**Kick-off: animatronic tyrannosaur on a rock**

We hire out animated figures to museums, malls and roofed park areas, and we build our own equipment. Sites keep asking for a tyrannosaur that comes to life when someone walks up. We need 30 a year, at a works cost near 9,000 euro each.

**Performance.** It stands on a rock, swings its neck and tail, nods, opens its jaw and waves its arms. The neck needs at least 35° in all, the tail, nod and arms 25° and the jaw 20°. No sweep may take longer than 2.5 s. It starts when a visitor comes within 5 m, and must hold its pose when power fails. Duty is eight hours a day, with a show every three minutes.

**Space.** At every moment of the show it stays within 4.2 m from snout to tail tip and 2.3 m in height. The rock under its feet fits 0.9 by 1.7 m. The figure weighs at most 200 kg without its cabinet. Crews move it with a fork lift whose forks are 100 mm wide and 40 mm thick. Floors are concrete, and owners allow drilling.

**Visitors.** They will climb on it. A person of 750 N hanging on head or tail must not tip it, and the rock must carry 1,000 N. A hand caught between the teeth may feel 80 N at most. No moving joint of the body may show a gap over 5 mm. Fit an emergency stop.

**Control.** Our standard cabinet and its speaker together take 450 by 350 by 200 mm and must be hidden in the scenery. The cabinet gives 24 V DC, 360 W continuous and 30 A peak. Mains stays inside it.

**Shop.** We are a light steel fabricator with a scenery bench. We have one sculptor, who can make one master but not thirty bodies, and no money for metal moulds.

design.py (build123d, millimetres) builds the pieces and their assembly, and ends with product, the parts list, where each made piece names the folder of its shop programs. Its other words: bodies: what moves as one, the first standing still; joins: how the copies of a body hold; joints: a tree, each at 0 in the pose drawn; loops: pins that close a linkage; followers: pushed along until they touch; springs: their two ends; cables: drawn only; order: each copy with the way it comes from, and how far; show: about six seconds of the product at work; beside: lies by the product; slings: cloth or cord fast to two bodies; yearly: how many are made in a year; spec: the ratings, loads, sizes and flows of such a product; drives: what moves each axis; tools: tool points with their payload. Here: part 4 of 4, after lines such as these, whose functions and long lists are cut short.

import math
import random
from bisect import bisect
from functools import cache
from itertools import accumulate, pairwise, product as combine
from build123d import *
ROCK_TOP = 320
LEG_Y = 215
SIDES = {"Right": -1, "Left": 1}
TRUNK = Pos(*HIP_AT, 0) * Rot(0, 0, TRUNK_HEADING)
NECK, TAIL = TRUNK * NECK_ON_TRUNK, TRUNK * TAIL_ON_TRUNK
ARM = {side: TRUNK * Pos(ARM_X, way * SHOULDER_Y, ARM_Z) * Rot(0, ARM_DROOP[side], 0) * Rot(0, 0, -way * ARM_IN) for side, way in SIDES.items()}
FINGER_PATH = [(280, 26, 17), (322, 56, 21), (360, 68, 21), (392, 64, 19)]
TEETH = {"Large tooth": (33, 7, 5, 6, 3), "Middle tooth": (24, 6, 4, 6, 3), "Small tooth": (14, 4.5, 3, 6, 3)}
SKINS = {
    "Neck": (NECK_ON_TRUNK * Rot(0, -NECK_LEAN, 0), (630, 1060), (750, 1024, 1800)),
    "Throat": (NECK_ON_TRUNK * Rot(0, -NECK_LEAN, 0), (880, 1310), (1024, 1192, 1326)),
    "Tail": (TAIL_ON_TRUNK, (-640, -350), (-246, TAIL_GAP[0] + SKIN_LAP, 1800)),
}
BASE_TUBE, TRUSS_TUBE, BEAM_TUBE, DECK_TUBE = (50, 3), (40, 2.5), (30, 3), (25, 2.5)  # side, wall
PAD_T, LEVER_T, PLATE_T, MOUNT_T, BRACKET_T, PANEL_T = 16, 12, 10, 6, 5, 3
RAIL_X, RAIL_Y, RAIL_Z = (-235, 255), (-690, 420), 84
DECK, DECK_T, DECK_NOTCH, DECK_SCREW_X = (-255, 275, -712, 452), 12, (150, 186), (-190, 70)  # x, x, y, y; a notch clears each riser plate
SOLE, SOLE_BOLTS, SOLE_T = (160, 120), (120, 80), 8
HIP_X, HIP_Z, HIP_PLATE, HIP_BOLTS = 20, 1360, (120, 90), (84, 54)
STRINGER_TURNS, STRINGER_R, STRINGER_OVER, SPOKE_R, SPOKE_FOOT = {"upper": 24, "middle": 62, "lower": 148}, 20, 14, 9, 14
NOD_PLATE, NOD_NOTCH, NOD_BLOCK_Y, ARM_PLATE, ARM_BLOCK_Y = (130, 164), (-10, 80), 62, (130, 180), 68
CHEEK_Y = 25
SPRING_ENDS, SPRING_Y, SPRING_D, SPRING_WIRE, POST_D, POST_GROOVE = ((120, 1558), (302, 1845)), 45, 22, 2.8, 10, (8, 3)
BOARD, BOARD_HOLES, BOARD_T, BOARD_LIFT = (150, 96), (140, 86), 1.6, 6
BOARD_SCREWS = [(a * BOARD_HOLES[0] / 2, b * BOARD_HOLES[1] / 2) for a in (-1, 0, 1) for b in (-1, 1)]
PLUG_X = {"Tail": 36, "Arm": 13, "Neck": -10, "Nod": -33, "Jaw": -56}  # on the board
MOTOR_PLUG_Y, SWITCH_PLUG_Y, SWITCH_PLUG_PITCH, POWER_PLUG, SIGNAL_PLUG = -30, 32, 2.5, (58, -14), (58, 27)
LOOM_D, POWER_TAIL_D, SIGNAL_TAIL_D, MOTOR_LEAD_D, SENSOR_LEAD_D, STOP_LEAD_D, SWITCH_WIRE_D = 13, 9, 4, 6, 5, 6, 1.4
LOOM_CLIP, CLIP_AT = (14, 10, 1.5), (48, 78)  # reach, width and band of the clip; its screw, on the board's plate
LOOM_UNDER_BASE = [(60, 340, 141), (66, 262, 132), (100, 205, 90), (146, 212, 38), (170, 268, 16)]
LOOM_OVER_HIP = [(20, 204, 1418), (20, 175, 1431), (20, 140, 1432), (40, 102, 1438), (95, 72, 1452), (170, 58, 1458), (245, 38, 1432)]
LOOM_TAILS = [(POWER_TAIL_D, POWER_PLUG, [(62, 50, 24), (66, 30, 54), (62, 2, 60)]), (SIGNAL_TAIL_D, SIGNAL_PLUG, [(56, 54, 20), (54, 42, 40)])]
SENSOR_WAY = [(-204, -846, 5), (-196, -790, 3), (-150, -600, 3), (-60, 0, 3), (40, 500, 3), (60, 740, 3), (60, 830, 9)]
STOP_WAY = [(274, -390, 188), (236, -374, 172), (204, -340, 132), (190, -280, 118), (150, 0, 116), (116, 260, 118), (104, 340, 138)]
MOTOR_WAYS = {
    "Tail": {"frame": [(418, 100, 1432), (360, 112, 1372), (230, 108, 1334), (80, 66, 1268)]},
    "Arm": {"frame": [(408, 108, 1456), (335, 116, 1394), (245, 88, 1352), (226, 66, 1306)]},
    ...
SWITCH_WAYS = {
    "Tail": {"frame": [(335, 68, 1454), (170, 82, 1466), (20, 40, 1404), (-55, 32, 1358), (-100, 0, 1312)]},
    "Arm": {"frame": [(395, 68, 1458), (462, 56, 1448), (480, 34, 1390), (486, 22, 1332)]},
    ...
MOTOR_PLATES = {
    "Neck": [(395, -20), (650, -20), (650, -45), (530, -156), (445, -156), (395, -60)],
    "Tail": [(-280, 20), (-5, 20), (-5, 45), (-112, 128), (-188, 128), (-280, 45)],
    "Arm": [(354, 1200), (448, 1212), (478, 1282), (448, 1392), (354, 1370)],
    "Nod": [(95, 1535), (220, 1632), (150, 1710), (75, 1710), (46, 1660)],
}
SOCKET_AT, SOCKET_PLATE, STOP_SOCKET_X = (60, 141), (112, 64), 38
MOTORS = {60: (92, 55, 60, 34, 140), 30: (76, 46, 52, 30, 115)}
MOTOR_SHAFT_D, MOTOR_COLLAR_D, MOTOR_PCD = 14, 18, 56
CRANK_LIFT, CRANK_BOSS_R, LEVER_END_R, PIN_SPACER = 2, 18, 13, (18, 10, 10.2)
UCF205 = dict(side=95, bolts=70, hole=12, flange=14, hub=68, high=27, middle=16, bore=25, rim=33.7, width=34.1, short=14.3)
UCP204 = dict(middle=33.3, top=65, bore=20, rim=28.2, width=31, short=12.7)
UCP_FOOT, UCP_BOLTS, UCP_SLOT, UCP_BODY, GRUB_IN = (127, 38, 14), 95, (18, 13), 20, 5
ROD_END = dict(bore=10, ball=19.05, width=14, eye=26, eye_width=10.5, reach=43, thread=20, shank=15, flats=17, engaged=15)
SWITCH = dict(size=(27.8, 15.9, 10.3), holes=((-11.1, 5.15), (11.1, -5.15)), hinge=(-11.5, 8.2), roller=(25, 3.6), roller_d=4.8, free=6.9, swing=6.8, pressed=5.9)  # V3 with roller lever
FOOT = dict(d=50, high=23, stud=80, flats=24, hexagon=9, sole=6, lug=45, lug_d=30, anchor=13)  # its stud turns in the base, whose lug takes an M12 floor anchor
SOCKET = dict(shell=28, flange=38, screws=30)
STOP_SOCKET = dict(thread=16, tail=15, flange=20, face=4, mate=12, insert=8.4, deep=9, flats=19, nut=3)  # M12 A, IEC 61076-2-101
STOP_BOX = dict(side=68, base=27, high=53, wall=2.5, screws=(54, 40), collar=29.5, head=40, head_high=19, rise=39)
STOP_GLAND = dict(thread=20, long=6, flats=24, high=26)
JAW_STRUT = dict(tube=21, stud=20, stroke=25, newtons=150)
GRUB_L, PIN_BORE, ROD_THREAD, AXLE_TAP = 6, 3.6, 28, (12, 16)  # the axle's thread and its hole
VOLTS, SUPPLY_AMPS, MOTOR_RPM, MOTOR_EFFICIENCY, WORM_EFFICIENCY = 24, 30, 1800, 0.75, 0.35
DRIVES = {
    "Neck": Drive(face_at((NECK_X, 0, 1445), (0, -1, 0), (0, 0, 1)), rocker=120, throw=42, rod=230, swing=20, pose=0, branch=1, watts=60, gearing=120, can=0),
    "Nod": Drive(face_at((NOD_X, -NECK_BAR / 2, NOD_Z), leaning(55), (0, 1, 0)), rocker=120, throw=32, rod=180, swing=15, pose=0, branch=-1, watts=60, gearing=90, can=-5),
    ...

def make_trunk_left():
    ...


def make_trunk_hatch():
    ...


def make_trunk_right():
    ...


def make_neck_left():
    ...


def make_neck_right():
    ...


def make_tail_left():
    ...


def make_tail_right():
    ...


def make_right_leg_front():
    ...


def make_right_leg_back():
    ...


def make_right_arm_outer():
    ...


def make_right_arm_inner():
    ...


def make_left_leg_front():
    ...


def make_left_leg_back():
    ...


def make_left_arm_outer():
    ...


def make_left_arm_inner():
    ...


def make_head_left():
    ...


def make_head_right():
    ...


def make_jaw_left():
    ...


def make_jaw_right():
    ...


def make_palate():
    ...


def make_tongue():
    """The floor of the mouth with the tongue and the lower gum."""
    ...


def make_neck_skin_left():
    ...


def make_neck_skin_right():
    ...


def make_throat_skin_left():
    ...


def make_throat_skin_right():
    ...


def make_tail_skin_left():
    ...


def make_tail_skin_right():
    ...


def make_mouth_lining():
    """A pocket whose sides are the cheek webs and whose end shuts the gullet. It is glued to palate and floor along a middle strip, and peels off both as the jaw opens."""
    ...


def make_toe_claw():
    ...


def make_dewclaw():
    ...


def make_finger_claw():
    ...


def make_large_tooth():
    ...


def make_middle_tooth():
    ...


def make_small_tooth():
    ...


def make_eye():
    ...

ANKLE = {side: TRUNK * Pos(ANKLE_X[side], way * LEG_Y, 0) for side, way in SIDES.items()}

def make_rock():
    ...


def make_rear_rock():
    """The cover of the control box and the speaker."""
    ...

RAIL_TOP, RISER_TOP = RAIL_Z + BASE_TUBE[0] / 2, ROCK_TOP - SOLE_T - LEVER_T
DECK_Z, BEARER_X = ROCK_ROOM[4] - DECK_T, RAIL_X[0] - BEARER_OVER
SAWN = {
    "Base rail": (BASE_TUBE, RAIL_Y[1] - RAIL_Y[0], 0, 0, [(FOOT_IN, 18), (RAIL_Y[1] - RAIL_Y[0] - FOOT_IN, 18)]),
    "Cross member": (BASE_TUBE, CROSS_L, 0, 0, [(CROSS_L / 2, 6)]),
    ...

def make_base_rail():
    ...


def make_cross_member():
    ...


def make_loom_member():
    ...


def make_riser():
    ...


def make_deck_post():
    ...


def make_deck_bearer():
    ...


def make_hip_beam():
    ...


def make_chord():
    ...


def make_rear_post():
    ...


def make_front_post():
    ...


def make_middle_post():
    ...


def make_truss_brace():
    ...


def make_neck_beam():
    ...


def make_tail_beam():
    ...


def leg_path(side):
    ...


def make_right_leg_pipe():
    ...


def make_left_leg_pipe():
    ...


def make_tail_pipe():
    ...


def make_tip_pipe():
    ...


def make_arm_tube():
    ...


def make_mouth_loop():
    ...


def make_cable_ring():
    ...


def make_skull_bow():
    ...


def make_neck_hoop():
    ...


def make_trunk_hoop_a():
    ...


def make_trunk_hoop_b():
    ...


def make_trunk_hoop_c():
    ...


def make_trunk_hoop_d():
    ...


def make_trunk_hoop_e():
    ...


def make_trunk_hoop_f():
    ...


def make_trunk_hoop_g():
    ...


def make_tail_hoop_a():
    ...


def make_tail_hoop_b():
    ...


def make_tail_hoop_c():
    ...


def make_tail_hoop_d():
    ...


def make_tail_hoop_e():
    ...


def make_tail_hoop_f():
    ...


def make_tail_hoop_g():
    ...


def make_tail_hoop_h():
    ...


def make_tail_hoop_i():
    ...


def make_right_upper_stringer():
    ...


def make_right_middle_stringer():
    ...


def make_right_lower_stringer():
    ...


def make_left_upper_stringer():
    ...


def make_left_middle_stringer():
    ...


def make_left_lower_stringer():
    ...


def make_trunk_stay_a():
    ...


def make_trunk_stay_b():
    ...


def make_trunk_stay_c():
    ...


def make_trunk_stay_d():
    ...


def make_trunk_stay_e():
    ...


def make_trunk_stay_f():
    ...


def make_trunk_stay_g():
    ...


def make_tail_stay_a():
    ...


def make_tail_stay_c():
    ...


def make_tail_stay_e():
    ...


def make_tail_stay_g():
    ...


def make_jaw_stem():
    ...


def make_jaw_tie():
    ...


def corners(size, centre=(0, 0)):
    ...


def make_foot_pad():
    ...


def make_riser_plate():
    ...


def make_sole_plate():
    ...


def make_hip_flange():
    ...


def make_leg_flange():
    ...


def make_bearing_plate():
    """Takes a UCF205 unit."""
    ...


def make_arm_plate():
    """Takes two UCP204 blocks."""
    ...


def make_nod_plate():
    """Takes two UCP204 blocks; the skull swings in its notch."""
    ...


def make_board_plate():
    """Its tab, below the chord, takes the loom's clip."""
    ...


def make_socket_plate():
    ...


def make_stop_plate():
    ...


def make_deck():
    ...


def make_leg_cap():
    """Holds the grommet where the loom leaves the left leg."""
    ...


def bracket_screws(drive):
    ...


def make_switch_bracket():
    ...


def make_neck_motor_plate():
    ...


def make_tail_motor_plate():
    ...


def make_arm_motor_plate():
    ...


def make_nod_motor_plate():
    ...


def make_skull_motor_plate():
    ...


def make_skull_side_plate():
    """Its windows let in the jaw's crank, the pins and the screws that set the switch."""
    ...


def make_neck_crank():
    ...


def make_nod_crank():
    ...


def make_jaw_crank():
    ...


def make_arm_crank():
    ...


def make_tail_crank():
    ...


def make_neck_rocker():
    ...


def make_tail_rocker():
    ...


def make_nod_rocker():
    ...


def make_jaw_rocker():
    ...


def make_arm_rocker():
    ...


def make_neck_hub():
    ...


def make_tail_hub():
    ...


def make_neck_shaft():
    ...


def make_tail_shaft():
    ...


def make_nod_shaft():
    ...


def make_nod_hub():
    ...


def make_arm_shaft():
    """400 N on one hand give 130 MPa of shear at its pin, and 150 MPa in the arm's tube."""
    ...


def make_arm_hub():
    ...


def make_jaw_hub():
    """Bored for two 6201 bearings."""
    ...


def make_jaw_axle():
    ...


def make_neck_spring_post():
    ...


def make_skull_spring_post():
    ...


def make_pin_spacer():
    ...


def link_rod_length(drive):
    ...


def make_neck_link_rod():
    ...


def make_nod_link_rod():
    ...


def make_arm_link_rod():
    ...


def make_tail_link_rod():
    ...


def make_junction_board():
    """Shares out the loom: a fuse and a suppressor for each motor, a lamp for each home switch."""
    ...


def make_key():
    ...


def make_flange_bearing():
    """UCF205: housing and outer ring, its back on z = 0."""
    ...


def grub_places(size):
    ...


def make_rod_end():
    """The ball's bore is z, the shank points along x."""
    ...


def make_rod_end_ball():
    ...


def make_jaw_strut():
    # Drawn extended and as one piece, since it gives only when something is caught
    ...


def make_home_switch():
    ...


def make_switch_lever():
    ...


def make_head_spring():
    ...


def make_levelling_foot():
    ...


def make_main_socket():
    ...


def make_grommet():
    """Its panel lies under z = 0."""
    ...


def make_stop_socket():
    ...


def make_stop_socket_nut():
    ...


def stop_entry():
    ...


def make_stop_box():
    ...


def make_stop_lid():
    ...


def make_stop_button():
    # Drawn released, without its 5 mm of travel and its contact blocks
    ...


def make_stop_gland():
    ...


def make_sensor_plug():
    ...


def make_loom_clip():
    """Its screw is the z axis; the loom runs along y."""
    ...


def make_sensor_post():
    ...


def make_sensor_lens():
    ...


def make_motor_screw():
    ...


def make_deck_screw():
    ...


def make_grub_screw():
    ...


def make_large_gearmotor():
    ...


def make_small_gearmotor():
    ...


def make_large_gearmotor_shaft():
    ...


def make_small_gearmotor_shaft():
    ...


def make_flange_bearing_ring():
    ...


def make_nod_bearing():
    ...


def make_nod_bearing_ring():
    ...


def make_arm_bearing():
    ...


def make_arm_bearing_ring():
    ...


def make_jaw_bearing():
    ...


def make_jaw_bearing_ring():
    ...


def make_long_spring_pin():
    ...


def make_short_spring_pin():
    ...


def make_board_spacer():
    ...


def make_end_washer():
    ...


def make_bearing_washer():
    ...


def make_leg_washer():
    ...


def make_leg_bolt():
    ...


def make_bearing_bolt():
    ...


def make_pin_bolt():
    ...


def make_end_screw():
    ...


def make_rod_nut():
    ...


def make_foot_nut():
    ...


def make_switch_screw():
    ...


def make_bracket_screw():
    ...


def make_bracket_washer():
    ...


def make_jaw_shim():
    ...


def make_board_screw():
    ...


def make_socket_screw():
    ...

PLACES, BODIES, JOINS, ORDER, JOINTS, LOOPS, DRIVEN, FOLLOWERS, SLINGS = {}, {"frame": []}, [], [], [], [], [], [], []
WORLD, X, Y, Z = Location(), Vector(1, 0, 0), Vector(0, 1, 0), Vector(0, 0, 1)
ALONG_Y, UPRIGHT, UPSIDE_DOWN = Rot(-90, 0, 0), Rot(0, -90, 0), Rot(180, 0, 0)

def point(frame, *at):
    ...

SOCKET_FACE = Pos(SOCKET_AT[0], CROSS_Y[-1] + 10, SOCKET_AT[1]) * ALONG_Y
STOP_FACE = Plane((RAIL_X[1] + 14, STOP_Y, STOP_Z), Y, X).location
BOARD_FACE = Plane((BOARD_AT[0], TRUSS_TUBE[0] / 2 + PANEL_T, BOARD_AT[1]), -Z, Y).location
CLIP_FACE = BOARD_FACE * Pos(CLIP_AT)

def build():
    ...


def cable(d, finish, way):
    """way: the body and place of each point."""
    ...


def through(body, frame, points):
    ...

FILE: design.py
def from_plug(x, y, ways, rise=30):
    return through("frame", TRUNK * BOARD_FACE, [(x, y, BOARD_LIFT + BOARD_T + z) for z in (0.5, rise)]) + [spot for body, points in ways.items() for spot in through(body, TRUNK if body == "frame" else NECK, points)]


def cables():
    pipe = [edge @ share + Y * LEG_Y for edge in leg_path("Left") for share in (0.5, 1)]
    loom = through("frame", SOCKET_FACE, [(0, 0, -18)]) + through("frame", WORLD, LOOM_UNDER_BASE) + through("frame", ANKLE["Left"], [(0, 0, z) for z in (RAIL_TOP - BASE_TUBE[0], RAIL_Z - 12, RAIL_TOP, ROCK_TOP)])
    clip = through("frame", TRUNK * CLIP_FACE, [(LOOM_CLIP[0], way * LOOM_CLIP[1], LOOM_D / 2 + LOOM_CLIP[2]) for way in (2, 0.5, -0.5, -1)])
    leads = [cable(LOOM_D, "black rubber", loom + through("frame", TRUNK, pipe + LOOM_OVER_HIP) + clip[:3]),
             *(cable(d, "black rubber", clip[2:] + through("frame", TRUNK * BOARD_FACE, way) + from_plug(*plug, {}, 24)[::-1]) for d, plug, way in LOOM_TAILS),
             cable(SENSOR_LEAD_D, "black rubber", through("frame", WORLD, SENSOR_WAY)),
             cable(STOP_LEAD_D, "black rubber", through("frame", STOP_FACE * stop_entry(), [(0, 0, z) for z in (-STOP_GLAND["long"], STOP_GLAND["high"], STOP_GLAND["high"] + 8)])
                   + through("frame", WORLD, STOP_WAY) + through("frame", SOCKET_FACE, [(STOP_SOCKET_X, 0, -STOP_SOCKET["tail"])]))]
    for name, drive in DRIVES.items():
        body, frame = {"Nod": ("neck", NECK), "Jaw": ("head", NECK)}.get(name, ("frame", TRUNK))
        (_, _, can_d, offset, reach), (long, high, thick) = MOTORS[drive.watts], SWITCH["size"]
        can = through(body, frame * drive.frame * drive.motor, [(reach + out, -offset, -MOUNT_T - can_d / 2 - 2) for out in (14, 0)])
        leads.append(cable(MOTOR_LEAD_D, "black rubber", from_plug(PLUG_X[name], MOTOR_PLUG_Y, MOTOR_WAYS[name]) + can))
        for way, finish, tab in ((1, "red plastic", [(long / 2, -28), (long / 2 + 21, -16), (long / 2 + 18, -4.5), (long / 2 + 8, -1.5)]), (-1, "blue plastic", [(-9, -high / 2 - 20), (-9, -high / 2 - 8)])):
            ways = {link: [(x, y, z + way * SWITCH_PLUG_PITCH / 2) for x, y, z in points] for link, points in SWITCH_WAYS[name].items()}
            tab = through(body, frame * drive.frame * drive.switch, [(x, y, thick / 2) for x, y in tab])
            leads.append(cable(SWITCH_WIRE_D, finish, from_plug(PLUG_X[name] + way * SWITCH_PLUG_PITCH / 2, SWITCH_PLUG_Y, ways, 18) + tab))
    return leads

def made(material, finish, *names, **traits):
    return {name: {"folder": name.lower().replace(" ", "_"), "material": material, "finish": finish} | traits for name in names}


def bought(name, material, finish, grams, *threads):
    return {"bought": name, "material": material, "finish": finish, "grams": grams} | ({"threads": list(threads)} if threads else {})


def thread(d, pitch, where, length, male=False):
    return {"male": male, "d": d, "pitch": pitch, "from": point(where, 0, 0, 0), "to": point(where, 0, 0, length)}


def gearmotor_pieces(size, watts, grams):
    name = f"worm gear motor 24 V {watts} W, self-locking, with thermal cut-out, lip-sealed, keyed 14 mm shaft"
    return {f"{size} gearmotor": bought(name, "aluminium", "black paint", grams, *(thread(6, 1, seat, -14) for seat in PolarLocations(MOTOR_PCD / 2, 3, 90).local_locations)),
            f"{size} gearmotor shaft": bought(name, "steel", "bright steel", 90, thread(6, 1, Pos(0, 0, MOUNT_T + CRANK_LIFT + LEVER_T - 0.5), -17))}


def bearing_pieces(piece, name, size, grams):
    return {piece: bought(name, "cast iron", "blue paint", grams),
            f"{piece} ring": bought(name, "bearing steel 100Cr6", "bright steel", 80, *(thread(6, 1, seat, (size["rim"] - size["bore"]) / 2) for seat in grub_places(size)))}


HIDE, GUM, PRIMER, DECK_PAINT, STEEL = "#3f6b3a paint", "#7d2a2c paint", "#7a3b2e paint", "#5c4a36 paint", "mild steel S235"
STOP_STATION = "latching emergency stop button in a 68 mm box with one tapped M20 entry, two NC contacts, IP65"
PIECES = {
    **made("foam", HIDE, *(f"{part} {side}" for part in ("Trunk", "Neck", "Head", "Jaw", "Tail") for side in ("left", "right")), "Trunk hatch"),
    **made("foam", HIDE, *(f"{side} {part}" for side in SIDES for part in ("leg front", "leg back", "arm inner", "arm outer"))),
    **made("foam", GUM, "Palate", "Tongue"),
    **made("fabric", HIDE, *(f"{part} skin {side}" for part in SKINS for side in ("left", "right")), flexible=True),
    **made("fabric", GUM, "Mouth lining", flexible=True),
    **made("foam", "#9a7b45 paint", "Rock"),
    **made("foam", "#6f5c45 paint", "Rear rock"),
    **made("resin", "#e9e4d2 plastic", "Toe claw", "Dewclaw", "Finger claw"),
    **made("resin", "#eadba8 plastic", *TEETH),
    **made("resin", "#f04a12 plastic", "Eye"),
    **made(STEEL, PRIMER, *SAWN, "Right leg pipe", "Left leg pipe", "Tail pipe", "Tip pipe", "Mouth loop", "Jaw stem", "Jaw tie", "Skull bow", "Neck hoop", "Cable ring"),
    **made(STEEL, PRIMER, "Arm tube"),
    **made(STEEL, PRIMER, *(f"Trunk hoop {letter}" for letter in "ABCDEFG"), *(f"Tail hoop {letter}" for letter in "ABCDEFGHI"), *(f"{side} {level} stringer" for side in SIDES for level in STRINGER_TURNS)),
    **made(STEEL, PRIMER, *(f"Trunk stay {letter}" for letter in "ABCDEFG"), *(f"Tail stay {letter}" for letter in "ACEG"), "Stop plate", "Leg cap"),
    **made(STEEL, PRIMER, "Foot pad", "Riser plate", "Sole plate", "Hip flange", "Leg flange", "Bearing plate", "Arm plate", "Nod plate", "Board plate", "Socket plate", "Skull motor plate", "Skull side plate"),
    **made(STEEL, PRIMER, *(f"{name} motor plate" for name in MOTOR_PLATES), *(f"{name} {part}" for name in DRIVES for part in ("rocker", "hub")), "Neck spring post", "Skull spring post"),
    **made(STEEL, "zinc steel", *(f"{name} link rod" for name in DRIVES if name != "Jaw"), "Pin spacer", "Switch bracket"),
    **made("steel C45", "blackened steel", "Neck shaft", "Nod shaft", "Jaw axle", "Arm shaft", "Tail shaft", *(f"{name} crank" for name in DRIVES)),
    **made("plywood", DECK_PAINT, "Deck"),
    **made("FR4", "green plastic", "Junction board"),
    **gearmotor_pieces("Large", 60, 2000),
    **gearmotor_pieces("Small", 30, 1100),
    **bearing_pieces("Flange bearing", "sealed four-bolt flange ball bearing, 25 mm bore, 70 mm bolt square", UCF205, 745),
    **bearing_pieces("Nod bearing", "sealed pillow block ball bearing, 20 mm bore, 33.3 mm centre height", UCP204, 588),
    **bearing_pieces("Arm bearing", "sealed pillow block ball bearing, 20 mm bore, 33.3 mm centre height", UCP204, 588),
    "Jaw bearing": {"bought": "BEARING 6201"},
    "Jaw bearing ring": {"bought": "BEARING 6201"},
    "Rod end": bought("spherical rod end bearing, M10 female, 10 mm ball bore", "zinc steel", "zinc steel", 55, thread(10, 1.5, Pos(ROD_END["reach"], 0, 0) * UPRIGHT, ROD_END["thread"])),
    "Rod end ball": bought("spherical rod end bearing, M10 female, 10 mm ball bore", "bearing steel", "chrome", 17),
    "Home switch": bought("roller-lever microswitch 28 x 16, 24 V 5 A", "pbt", "black plastic", 6.1),
    "Switch lever": bought("roller-lever microswitch 28 x 16, 24 V 5 A", "stainless steel 304", "stainless steel", 0.84),
    "Head spring": bought("extension spring 2.8 x 22, free length 270, 1.1 N/mm, 30 N initial tension", "spring steel", "zinc steel", 240),
    "Levelling foot": bought("bolt-down levelling foot M16 x 80, base 50, lug for an M12 anchor", "zinc steel", "zinc steel", 330, thread(16, 2, Pos(0, 0, FOOT["high"]), FOOT["stud"], True)),
    "Main socket": bought("keyed circular flange socket, 28 mm shell, 20 pins, 10 A, sealed", "zinc", "chrome", 70),
    "Jaw strut": bought(f"gas spring 10/{JAW_STRUT['tube']}, stroke {JAW_STRUT['stroke']}, {JAW_STRUT['newtons']} N, M10 studs", "steel", "black paint", 130,
                        thread(10, 1.5, WORLD, JAW_STRUT["stud"], True), thread(10, 1.5, Pos(0, 0, link_rod_length(DRIVES["Jaw"])), -JAW_STRUT["stud"], True)),
    "Stop box": bought(STOP_STATION, "abs", "grey plastic", 71, thread(STOP_GLAND["thread"], 1.5, stop_entry(), -STOP_BOX["wall"])),
    "Stop lid": bought(STOP_STATION, "abs", "yellow plastic", 40),
    "Stop button": bought(STOP_STATION, "pa6", "red plastic", 28),
    "Stop gland": bought("nylon cable gland M20 x 1.5 for 5 to 9 mm", "PA6", "black plastic", 10, thread(STOP_GLAND["thread"], 1.5, WORLD, -STOP_GLAND["long"], True)),
    "Stop socket": bought("sealed M12 panel socket, A-coded, 4 poles, 4 A, M16 fixing thread", "brass", "nickel", 21, thread(STOP_SOCKET["thread"], 1.5, WORLD, -STOP_SOCKET["tail"], True)),
    "Stop socket nut": bought("panel nut M16 x 1.5", "brass", "nickel", 2.8, thread(STOP_SOCKET["thread"], 1.5, WORLD, STOP_SOCKET["nut"])),
    "Sensor plug": bought("keyed circular cable plug, 16 mm, 3 pins", "zinc", "chrome", 20),
    "Grommet": bought("push-in rubber grommet 32 x 26, 3 mm panel", "rubber", "black rubber", 4),
    "Loom clip": bought("nylon P-clip for 13 mm cable, M4 eye", "PA6", "black plastic", 1.5),
    "Jaw shim": bought("shim ring 12 x 18 x 1, steel, DIN 988", "steel", "bright steel", 1.1),
    "Sensor post": bought("passive infrared sensor post 24 V, 90 degrees, 7 m", "ABS", "black plastic", 450),
    "Sensor lens": bought("passive infrared sensor post 24 V, 90 degrees, 7 m", "HDPE", "#cfdcc4 plastic", 3),
    "Key": bought("parallel key DIN 6885 B 5 x 5 x 12", "steel C45", "bright steel", 2),
    "Long spring pin": bought("spring pin ISO 8752 6 x 40", "spring steel", "blackened steel", 6),
    "Short spring pin": bought("spring pin ISO 8752 6 x 32", "spring steel", "blackened steel", 4.5),
    "End washer": bought("large washer ISO 7093 M6", "zinc steel", "zinc steel", 3),
    "Bearing washer": bought("thick washer DIN 7349 M10", "zinc steel", "zinc steel", 12),
    "Board spacer": bought("nylon spacer sleeve 3.2 x 6 x 6", "PA6", "white plastic", 0.2),
    **{piece: {"bought": name} for piece, name in {
        "Leg bolt": "ISO4017 M12x25", "Leg washer": "ISO7089 M12", "Bearing bolt": "ISO4017 M10x30", "Pin bolt": "ISO4017 M10x35",
        "End screw": "ISO4017 M6x16", "Motor screw": "ISO10642 M6x16", "Grub screw": "ISO4026 M6x6", "Rod nut": "ISO4035 M10", "Foot nut": "ISO4035 M16",
        "Deck screw": "ISO10642 M5x20", "Bracket screw": "ISO4762 M4x10", "Bracket washer": "ISO7089 M4", "Switch screw": "ISO4762 M3x14", "Board screw": "ISO4762 M3x10", "Socket screw": "ISO4762 M3x6"}.items()},
}

# The tapped holes and cut threads of the made pieces.
THREADS = {
    "Foot pad": [thread(16, 2, WORLD, PAD_T)],
    "Riser plate": [thread(12, 1.75, Pos(at), LEVER_T) for at in corners(SOLE_BOLTS)],
    "Hip flange": [thread(12, 1.75, Pos(at), LEVER_T) for at in corners(HIP_BOLTS)],
    "Bearing plate": [thread(10, 1.5, Pos(at), PLATE_T) for at in corners((UCF205["bolts"],) * 2)],
    "Arm plate": [thread(10, 1.5, Pos(at), PLATE_T) for at in corners((UCP_BOLTS, 2 * ARM_BLOCK_Y))],
    "Nod plate": [thread(10, 1.5, Pos(at), PLATE_T) for at in corners((UCP_BOLTS, 2 * NOD_BLOCK_Y))],
    "Board plate": [*(thread(3, 0.5, Pos(at), PANEL_T) for at in BOARD_SCREWS), thread(4, 0.7, Pos(CLIP_AT), PANEL_T)],
    "Socket plate": [thread(3, 0.5, Pos(at), PANEL_T) for at in corners((SOCKET["screws"],) * 2)],
    "Switch bracket": [thread(3, 0.5, Pos(at), BRACKET_T) for at in SWITCH["holes"]],
    "Stop plate": [thread(4, 0.7, Pos(at), MOUNT_T) for at in corners(STOP_BOX["screws"])],
    "Deck bearer": [thread(5, 0.8, Pos(x - BEARER_X, 0, DECK_TUBE[0] / 2 - DECK_TUBE[1]), DECK_TUBE[1]) for x in DECK_SCREW_X],
    "Jaw axle": [thread(6, 1, WORLD, AXLE_TAP[0]), thread(6, 1, Pos(0, 0, 2 * CHEEK_Y), -AXLE_TAP[0])],
    **{f"{name if name in MOTOR_PLATES else 'Skull'} motor plate": [thread(4, 0.7, seat, MOUNT_T) for seat in bracket_screws(drive)] for name, drive in DRIVES.items()},
    **{f"{name} crank": [thread(10, 1.5, Pos(drive.throw, 0), LEVER_T)] for name, drive in DRIVES.items()},
    **{f"{name} rocker": [thread(10, 1.5, Pos(drive.rocker, 0), LEVER_T)] for name, drive in DRIVES.items()},
    **{f"{name} link rod": [thread(10, 1.5, WORLD, ROD_THREAD, True), thread(10, 1.5, Pos(0, 0, link_rod_length(drive)), -ROD_THREAD, True)] for name, drive in DRIVES.items() if name != "Jaw"},
}

if __name__ == "__main__":
    build()
    assembly = Compound(children=[
        *(PLACES["Chord"] * make_chord()),  # Chord
        *(PLACES["Middle post"] * make_middle_post()),  # Middle post
        PLACES["Rear post"][0] * make_rear_post(),  # Rear post-1
        PLACES["Front post"][0] * make_front_post(),  # Front post-1
        PLACES["Hip beam"][0] * make_hip_beam(),  # Hip beam-1
        PLACES["Truss brace"][0] * make_truss_brace(),  # Truss brace-1
        PLACES["Board plate"][0] * make_board_plate(),  # Board plate-1
        PLACES["Trunk hoop B"][0] * make_trunk_hoop_b(),  # Trunk hoop B-1
        PLACES["Trunk hoop C"][0] * make_trunk_hoop_c(),  # Trunk hoop C-1
        PLACES["Trunk hoop A"][0] * make_trunk_hoop_a(),  # Trunk hoop A-1
        PLACES["Trunk hoop D"][0] * make_trunk_hoop_d(),  # Trunk hoop D-1
        PLACES["Trunk hoop E"][0] * make_trunk_hoop_e(),  # Trunk hoop E-1
        PLACES["Trunk hoop F"][0] * make_trunk_hoop_f(),  # Trunk hoop F-1
        PLACES["Trunk hoop G"][0] * make_trunk_hoop_g(),  # Trunk hoop G-1
        PLACES["Trunk stay A"][0] * make_trunk_stay_a(),  # Trunk stay A-1
        PLACES["Trunk stay B"][0] * make_trunk_stay_b(),  # Trunk stay B-1
        PLACES["Trunk stay C"][0] * make_trunk_stay_c(),  # Trunk stay C-1
        PLACES["Trunk stay D"][0] * make_trunk_stay_d(),  # Trunk stay D-1
        PLACES["Trunk stay E"][0] * make_trunk_stay_e(),  # Trunk stay E-1
        PLACES["Trunk stay F"][0] * make_trunk_stay_f(),  # Trunk stay F-1
        PLACES["Trunk stay G"][0] * make_trunk_stay_g(),  # Trunk stay G-1
        PLACES["Neck motor plate"][0] * make_neck_motor_plate(),  # Neck motor plate-1
        PLACES["Tail motor plate"][0] * make_tail_motor_plate(),  # Tail motor plate-1
        PLACES["Arm motor plate"][0] * make_arm_motor_plate(),  # Arm motor plate-1
        *(PLACES["Cable ring"] * make_cable_ring()),  # Cable ring
        PLACES["Arm plate"][0] * make_arm_plate(),  # Arm plate-1
        *(PLACES["Bearing plate"] * make_bearing_plate()),  # Bearing plate
        *(PLACES["Hip flange"] * make_hip_flange()),  # Hip flange
        PLACES["Right upper stringer"][0] * make_right_upper_stringer(),  # Right upper stringer-1
        PLACES["Right middle stringer"][0] * make_right_middle_stringer(),  # Right middle stringer-1
        PLACES["Right lower stringer"][0] * make_right_lower_stringer(),  # Right lower stringer-1
        PLACES["Left upper stringer"][0] * make_left_upper_stringer(),  # Left upper stringer-1
        PLACES["Left middle stringer"][0] * make_left_middle_stringer(),  # Left middle stringer-1
        PLACES["Left lower stringer"][0] * make_left_lower_stringer(),  # Left lower stringer-1
        *(PLACES["Board spacer"] * make_board_spacer()),  # Board spacer
        PLACES["Junction board"][0] * make_junction_board(),  # Junction board-1
        *(PLACES["Board screw"] * make_board_screw()),  # Board screw
        PLACES["Loom clip"][0] * make_loom_clip(),  # Loom clip-1
        *(PLACES["Bracket washer"] * make_bracket_washer()),  # Bracket washer
        *(PLACES["Bracket screw"] * make_bracket_screw()),  # Bracket screw
        *(PLACES["Arm bearing"] * make_arm_bearing()),  # Arm bearing
        *(PLACES["Arm bearing ring"] * make_arm_bearing_ring()),  # Arm bearing ring
        *(PLACES["Bearing washer"] * make_bearing_washer()),  # Bearing washer
        *(PLACES["Bearing bolt"] * make_bearing_bolt()),  # Bearing bolt
        *(PLACES["Arm hub"] * make_arm_hub()),  # Arm hub
        PLACES["Arm rocker"][0] * make_arm_rocker(),  # Arm rocker-1
        PLACES["Arm shaft"][0] * make_arm_shaft(),  # Arm shaft-1
        *(PLACES["Short spring pin"] * make_short_spring_pin()),  # Short spring pin
        *(PLACES["Grub screw"] * make_grub_screw()),  # Grub screw
        *(PLACES["Small gearmotor"] * make_small_gearmotor()),  # Small gearmotor
        *(PLACES["Small gearmotor shaft"] * make_small_gearmotor_shaft()),  # Small gearmotor shaft
        *(PLACES["Key"] * make_key()),  # Key
        *(PLACES["Motor screw"] * make_motor_screw()),  # Motor screw
        PLACES["Arm crank"][0] * make_arm_crank(),  # Arm crank-1
        *(PLACES["End washer"] * make_end_washer()),  # End washer
        *(PLACES["End screw"] * make_end_screw()),  # End screw
        *(PLACES["Home switch"] * make_home_switch()),  # Home switch
        *(PLACES["Switch lever"] * make_switch_lever()),  # Switch lever
        *(PLACES["Switch bracket"] * make_switch_bracket()),  # Switch bracket
        *(PLACES["Switch screw"] * make_switch_screw()),  # Switch screw
        *(PLACES["Pin spacer"] * make_pin_spacer()),  # Pin spacer
        PLACES["Arm link rod"][0] * make_arm_link_rod(),  # Arm link rod-1
        *(PLACES["Rod nut"] * make_rod_nut()),  # Rod nut
        *(PLACES["Rod end"] * make_rod_end()),  # Rod end
        *(PLACES["Rod end ball"] * make_rod_end_ball()),  # Rod end ball
        *(PLACES["Pin bolt"] * make_pin_bolt()),  # Pin bolt
        PLACES["Tail hub"][0] * make_tail_hub(),  # Tail hub-1
        PLACES["Tail rocker"][0] * make_tail_rocker(),  # Tail rocker-1
        PLACES["Tail beam"][0] * make_tail_beam(),  # Tail beam-1
        PLACES["Tail pipe"][0] * make_tail_pipe(),  # Tail pipe-1
        PLACES["Tail hoop A"][0] * make_tail_hoop_a(),  # Tail hoop A-1
        PLACES["Tail hoop B"][0] * make_tail_hoop_b(),  # Tail hoop B-1
        PLACES["Tail hoop C"][0] * make_tail_hoop_c(),  # Tail hoop C-1
        PLACES["Tail hoop D"][0] * make_tail_hoop_d(),  # Tail hoop D-1
        PLACES["Tail hoop E"][0] * make_tail_hoop_e(),  # Tail hoop E-1
        PLACES["Tail hoop F"][0] * make_tail_hoop_f(),  # Tail hoop F-1
        PLACES["Tail hoop G"][0] * make_tail_hoop_g(),  # Tail hoop G-1
        PLACES["Tail hoop H"][0] * make_tail_hoop_h(),  # Tail hoop H-1
        PLACES["Tail hoop I"][0] * make_tail_hoop_i(),  # Tail hoop I-1
        PLACES["Tail stay A"][0] * make_tail_stay_a(),  # Tail stay A-1
        PLACES["Tail stay C"][0] * make_tail_stay_c(),  # Tail stay C-1
        PLACES["Tail stay E"][0] * make_tail_stay_e(),  # Tail stay E-1
        PLACES["Tail stay G"][0] * make_tail_stay_g(),  # Tail stay G-1
        PLACES["Tip pipe"][0] * make_tip_pipe(),  # Tip pipe-1
        *(PLACES["Flange bearing"] * make_flange_bearing()),  # Flange bearing
        *(PLACES["Flange bearing ring"] * make_flange_bearing_ring()),  # Flange bearing ring
        PLACES["Tail shaft"][0] * make_tail_shaft(),  # Tail shaft-1
        *(PLACES["Long spring pin"] * make_long_spring_pin()),  # Long spring pin
        *(PLACES["Large gearmotor"] * make_large_gearmotor()),  # Large gearmotor
        *(PLACES["Large gearmotor shaft"] * make_large_gearmotor_shaft()),  # Large gearmotor shaft
        PLACES["Tail crank"][0] * make_tail_crank(),  # Tail crank-1
        PLACES["Tail link rod"][0] * make_tail_link_rod(),  # Tail link rod-1
        PLACES["Neck hub"][0] * make_neck_hub(),  # Neck hub-1
        PLACES["Neck rocker"][0] * make_neck_rocker(),  # Neck rocker-1
        PLACES["Neck beam"][0] * make_neck_beam(),  # Neck beam-1
        PLACES["Nod plate"][0] * make_nod_plate(),  # Nod plate-1
        PLACES["Nod motor plate"][0] * make_nod_motor_plate(),  # Nod motor plate-1
        PLACES["Neck spring post"][0] * make_neck_spring_post(),  # Neck spring post-1
        PLACES["Neck hoop"][0] * make_neck_hoop(),  # Neck hoop-1
        PLACES["Neck shaft"][0] * make_neck_shaft(),  # Neck shaft-1
        PLACES["Neck crank"][0] * make_neck_crank(),  # Neck crank-1
        PLACES["Neck link rod"][0] * make_neck_link_rod(),  # Neck link rod-1
        PLACES["Nod hub"][0] * make_nod_hub(),  # Nod hub-1
        PLACES["Nod rocker"][0] * make_nod_rocker(),  # Nod rocker-1
        PLACES["Skull motor plate"][0] * make_skull_motor_plate(),  # Skull motor plate-1
        PLACES["Skull side plate"][0] * make_skull_side_plate(),  # Skull side plate-1
        PLACES["Skull spring post"][0] * make_skull_spring_post(),  # Skull spring post-1
        PLACES["Skull bow"][0] * make_skull_bow(),  # Skull bow-1
        *(PLACES["Mouth loop"] * make_mouth_loop()),  # Mouth loop
        PLACES["Jaw hub"][0] * make_jaw_hub(),  # Jaw hub-1
        PLACES["Jaw stem"][0] * make_jaw_stem(),  # Jaw stem-1
        PLACES["Jaw rocker"][0] * make_jaw_rocker(),  # Jaw rocker-1
        PLACES["Jaw tie"][0] * make_jaw_tie(),  # Jaw tie-1
        PLACES["Jaw axle"][0] * make_jaw_axle(),  # Jaw axle-1
        *(PLACES["Jaw bearing"] * make_jaw_bearing()),  # Jaw bearing
        *(PLACES["Jaw bearing ring"] * make_jaw_bearing_ring()),  # Jaw bearing ring
        *(PLACES["Jaw shim"] * make_jaw_shim()),  # Jaw shim
        PLACES["Jaw crank"][0] * make_jaw_crank(),  # Jaw crank-1
        PLACES["Jaw strut"][0] * make_jaw_strut(),  # Jaw strut-1
        *(PLACES["Nod bearing"] * make_nod_bearing()),  # Nod bearing
        *(PLACES["Nod bearing ring"] * make_nod_bearing_ring()),  # Nod bearing ring
        PLACES["Nod shaft"][0] * make_nod_shaft(),  # Nod shaft-1
        PLACES["Nod crank"][0] * make_nod_crank(),  # Nod crank-1
        PLACES["Nod link rod"][0] * make_nod_link_rod(),  # Nod link rod-1
        PLACES["Head spring"][0] * make_head_spring(),  # Head spring-1
        PLACES["Trunk left"][0] * make_trunk_left(),  # Trunk left-1
        PLACES["Trunk right"][0] * make_trunk_right(),  # Trunk right-1
        PLACES["Right leg pipe"][0] * make_right_leg_pipe(),  # Right leg pipe-1
        *(PLACES["Sole plate"] * make_sole_plate()),  # Sole plate
        *(PLACES["Leg flange"] * make_leg_flange()),  # Leg flange
        *(PLACES["Leg washer"] * make_leg_washer()),  # Leg washer
        *(PLACES["Leg bolt"] * make_leg_bolt()),  # Leg bolt
        PLACES["Left leg pipe"][0] * make_left_leg_pipe(),  # Left leg pipe-1
        PLACES["Leg cap"][0] * make_leg_cap(),  # Leg cap-1
        *(PLACES["Grommet"] * make_grommet()),  # Grommet
        *(PLACES["Base rail"] * make_base_rail()),  # Base rail
        *(PLACES["Cross member"] * make_cross_member()),  # Cross member
        PLACES["Loom member"][0] * make_loom_member(),  # Loom member-1
        *(PLACES["Foot pad"] * make_foot_pad()),  # Foot pad
        *(PLACES["Riser"] * make_riser()),  # Riser
        *(PLACES["Riser plate"] * make_riser_plate()),  # Riser plate
        PLACES["Socket plate"][0] * make_socket_plate(),  # Socket plate-1
        PLACES["Stop plate"][0] * make_stop_plate(),  # Stop plate-1
        *(PLACES["Deck post"] * make_deck_post()),  # Deck post
        *(PLACES["Deck bearer"] * make_deck_bearer()),  # Deck bearer
        PLACES["Deck"][0] * make_deck(),  # Deck-1
        *(PLACES["Deck screw"] * make_deck_screw()),  # Deck screw
        *(PLACES["Foot nut"] * make_foot_nut()),  # Foot nut
        *(PLACES["Levelling foot"] * make_levelling_foot()),  # Levelling foot
        PLACES["Stop socket"][0] * make_stop_socket(),  # Stop socket-1
        PLACES["Stop socket nut"][0] * make_stop_socket_nut(),  # Stop socket nut-1
        PLACES["Stop box"][0] * make_stop_box(),  # Stop box-1
        PLACES["Stop gland"][0] * make_stop_gland(),  # Stop gland-1
        PLACES["Stop lid"][0] * make_stop_lid(),  # Stop lid-1
        PLACES["Stop button"][0] * make_stop_button(),  # Stop button-1
        PLACES["Sensor plug"][0] * make_sensor_plug(),  # Sensor plug-1
        PLACES["Main socket"][0] * make_main_socket(),  # Main socket-1
        *(PLACES["Socket screw"] * make_socket_screw()),  # Socket screw
        PLACES["Rock"][0] * make_rock(),  # Rock-1
        PLACES["Rear rock"][0] * make_rear_rock(),  # Rear rock-1
        PLACES["Trunk hatch"][0] * make_trunk_hatch(),  # Trunk hatch-1
        PLACES["Right arm inner"][0] * make_right_arm_inner(),  # Right arm inner-1
        PLACES["Right arm outer"][0] * make_right_arm_outer(),  # Right arm outer-1
        PLACES["Left arm inner"][0] * make_left_arm_inner(),  # Left arm inner-1
        PLACES["Left arm outer"][0] * make_left_arm_outer(),  # Left arm outer-1
        PLACES["Right leg back"][0] * make_right_leg_back(),  # Right leg back-1
        PLACES["Right leg front"][0] * make_right_leg_front(),  # Right leg front-1
        *(PLACES["Toe claw"] * make_toe_claw()),  # Toe claw
        *(PLACES["Dewclaw"] * make_dewclaw()),  # Dewclaw
        PLACES["Neck skin left"][0] * make_neck_skin_left(),  # Neck skin left-1
        PLACES["Neck skin right"][0] * make_neck_skin_right(),  # Neck skin right-1
        PLACES["Throat skin left"][0] * make_throat_skin_left(),  # Throat skin left-1
        PLACES["Throat skin right"][0] * make_throat_skin_right(),  # Throat skin right-1
        PLACES["Neck left"][0] * make_neck_left(),  # Neck left-1
        PLACES["Left leg back"][0] * make_left_leg_back(),  # Left leg back-1
        PLACES["Left leg front"][0] * make_left_leg_front(),  # Left leg front-1
        PLACES["Neck right"][0] * make_neck_right(),  # Neck right-1
        PLACES["Jaw left"][0] * make_jaw_left(),  # Jaw left-1
        PLACES["Jaw right"][0] * make_jaw_right(),  # Jaw right-1
        PLACES["Palate"][0] * make_palate(),  # Palate-1
        PLACES["Tongue"][0] * make_tongue(),  # Tongue-1
        PLACES["Tail left"][0] * make_tail_left(),  # Tail left-1
        PLACES["Tail right"][0] * make_tail_right(),  # Tail right-1
        PLACES["Tail skin left"][0] * make_tail_skin_left(),  # Tail skin left-1
        PLACES["Tail skin right"][0] * make_tail_skin_right(),  # Tail skin right-1
        PLACES["Mouth lining"][0] * make_mouth_lining(),  # Mouth lining-1
        PLACES["Head left"][0] * make_head_left(),  # Head left-1
        PLACES["Head right"][0] * make_head_right(),  # Head right-1
        *(PLACES["Eye"] * make_eye()),  # Eye
        *(PLACES["Small tooth"] * make_small_tooth()),  # Small tooth
        *(PLACES["Middle tooth"] * make_middle_tooth()),  # Middle tooth
        *(PLACES["Large tooth"] * make_large_tooth()),  # Large tooth
        *(PLACES["Arm tube"] * make_arm_tube()),  # Arm tube
        *(PLACES["Finger claw"] * make_finger_claw()),  # Finger claw
        PLACES["Sensor post"][0] * make_sensor_post(),  # Sensor post-1
        PLACES["Sensor lens"][0] * make_sensor_lens(),  # Sensor lens-1
    ])

product = {
    "name": "Animatronic tyrannosaur on a rock",
    "yearly": 30,
    "pieces": {name: piece | ({"threads": THREADS[name]} if name in THREADS else {}) for name, piece in PIECES.items()},
    "bodies": BODIES,
    # Spring pins are drawn as fitted, not at their free 6.5 mm. Every screw is set with thread locker, which no join names
    "joins": JOINS,
    # The rod ends are balls that work as hinges, and each crank's dead centres lie up to half a degree beyond its joint's range
    "joints": JOINTS,
    "loops": LOOPS,
    "followers": FOLLOWERS,
    "slings": SLINGS,
    "drives": DRIVEN,
    "tools": [{"on": f"{side} arm outer-1", "at": point(ARM[side], FINGER_PATH[-1][0], 0, FINGER_PATH[-1][1]), "payload_kg": 0} for side in SIDES],  # the hands carry nothing
    "springs": [{"copy": "Head spring-1", **{end: [body, point(NECK, x, SPRING_Y, z)] for end, body, (x, z) in zip(("from", "to"), ("neck", "head"), SPRING_ENDS)}}],
    # One rail: 24 V, 30 A, from the control box, which stands under the rear rock with the speaker; both are left out.
    # The box holds the earthed mains supply with its fuse and 30 mA breaker, the motors' contactor with its safety relay and reset, and five 10 A low-side drivers.
    # Motors, 75% efficient: tail, neck swing and nod 3.3 A (limited to 6.7 A), arms and jaw 1.7 A (3.3 A); together 13.3 A, and 26.7 A when all start at once.
    # Drivers 1 to 5 reach them by 2 x 0.82 mm2 leads from J2 to J6 (JST VH). The board's slow fuses, 4 A and 2 A, guard these leads against a short.
    # A jam: a driver latches off after 1 s at its limit, or when its home switch stays away for two turns. Each motor also has a thermal cut-out in its winding.
    # The loom runs from the main socket up the left leg to two Mini-Fit Jr plugs, which pass its grommets: J1, ten cores of 1.3 mm2
    # (four of 24 V, five motor returns, the frame's earth), and J12, six of 0.25 mm2 (five home signals, 0 V).
    # Home switches: inputs 1 to 5, each by two 0.25 mm2 wires from J7 to J11 (JST XH). The worms hold the pose, so there are no brakes or encoders.
    # Stop button: latching, in the open on the rock's left side, ahead of the feet; its two contacts drop the contactor by a 4 x 0.34 mm2 lead through the stop socket.
    # Infrared sensor: 24 V, 20 mA, to the start input by a three-core lead that lies loose under the rock, with its own plug.
    # The board's plugs, push-on terminals and the leads' ties are not drawn
    "cables": cables(),
    "order": ORDER,
    "show": [
        {"move": {"neck swing": -20, "head nod": -8, "tail swing": 15, "arms": -20}, "seconds": 1.5},
        {"move": {"head nod": 14, "jaw": -24, "arms": 6, "tail swing": 0}, "seconds": 1.2},
        {"move": {"neck swing": 18, "tail swing": -15, "arms": -20}, "seconds": 2},
        {"move": {"neck swing": 0, "head nod": 0, "jaw": 0, "arms": 0, "tail swing": 0}, "seconds": 1.3},
    ],
    # It stands by itself, but a visitor who hangs on the tail would tip it: on site each foot is bolted to an M12 drop-in anchor, which belongs to the floor.
    "beside": ["Rear rock-1", "Sensor post-1", "Sensor lens-1"],  # they stand free on the floor
    "spec": {"grams": 150000, "volts": VOLTS, "watts": 360},  # the mass is an estimate, without the control box; the power is drawn with all five motors at their rated load
}
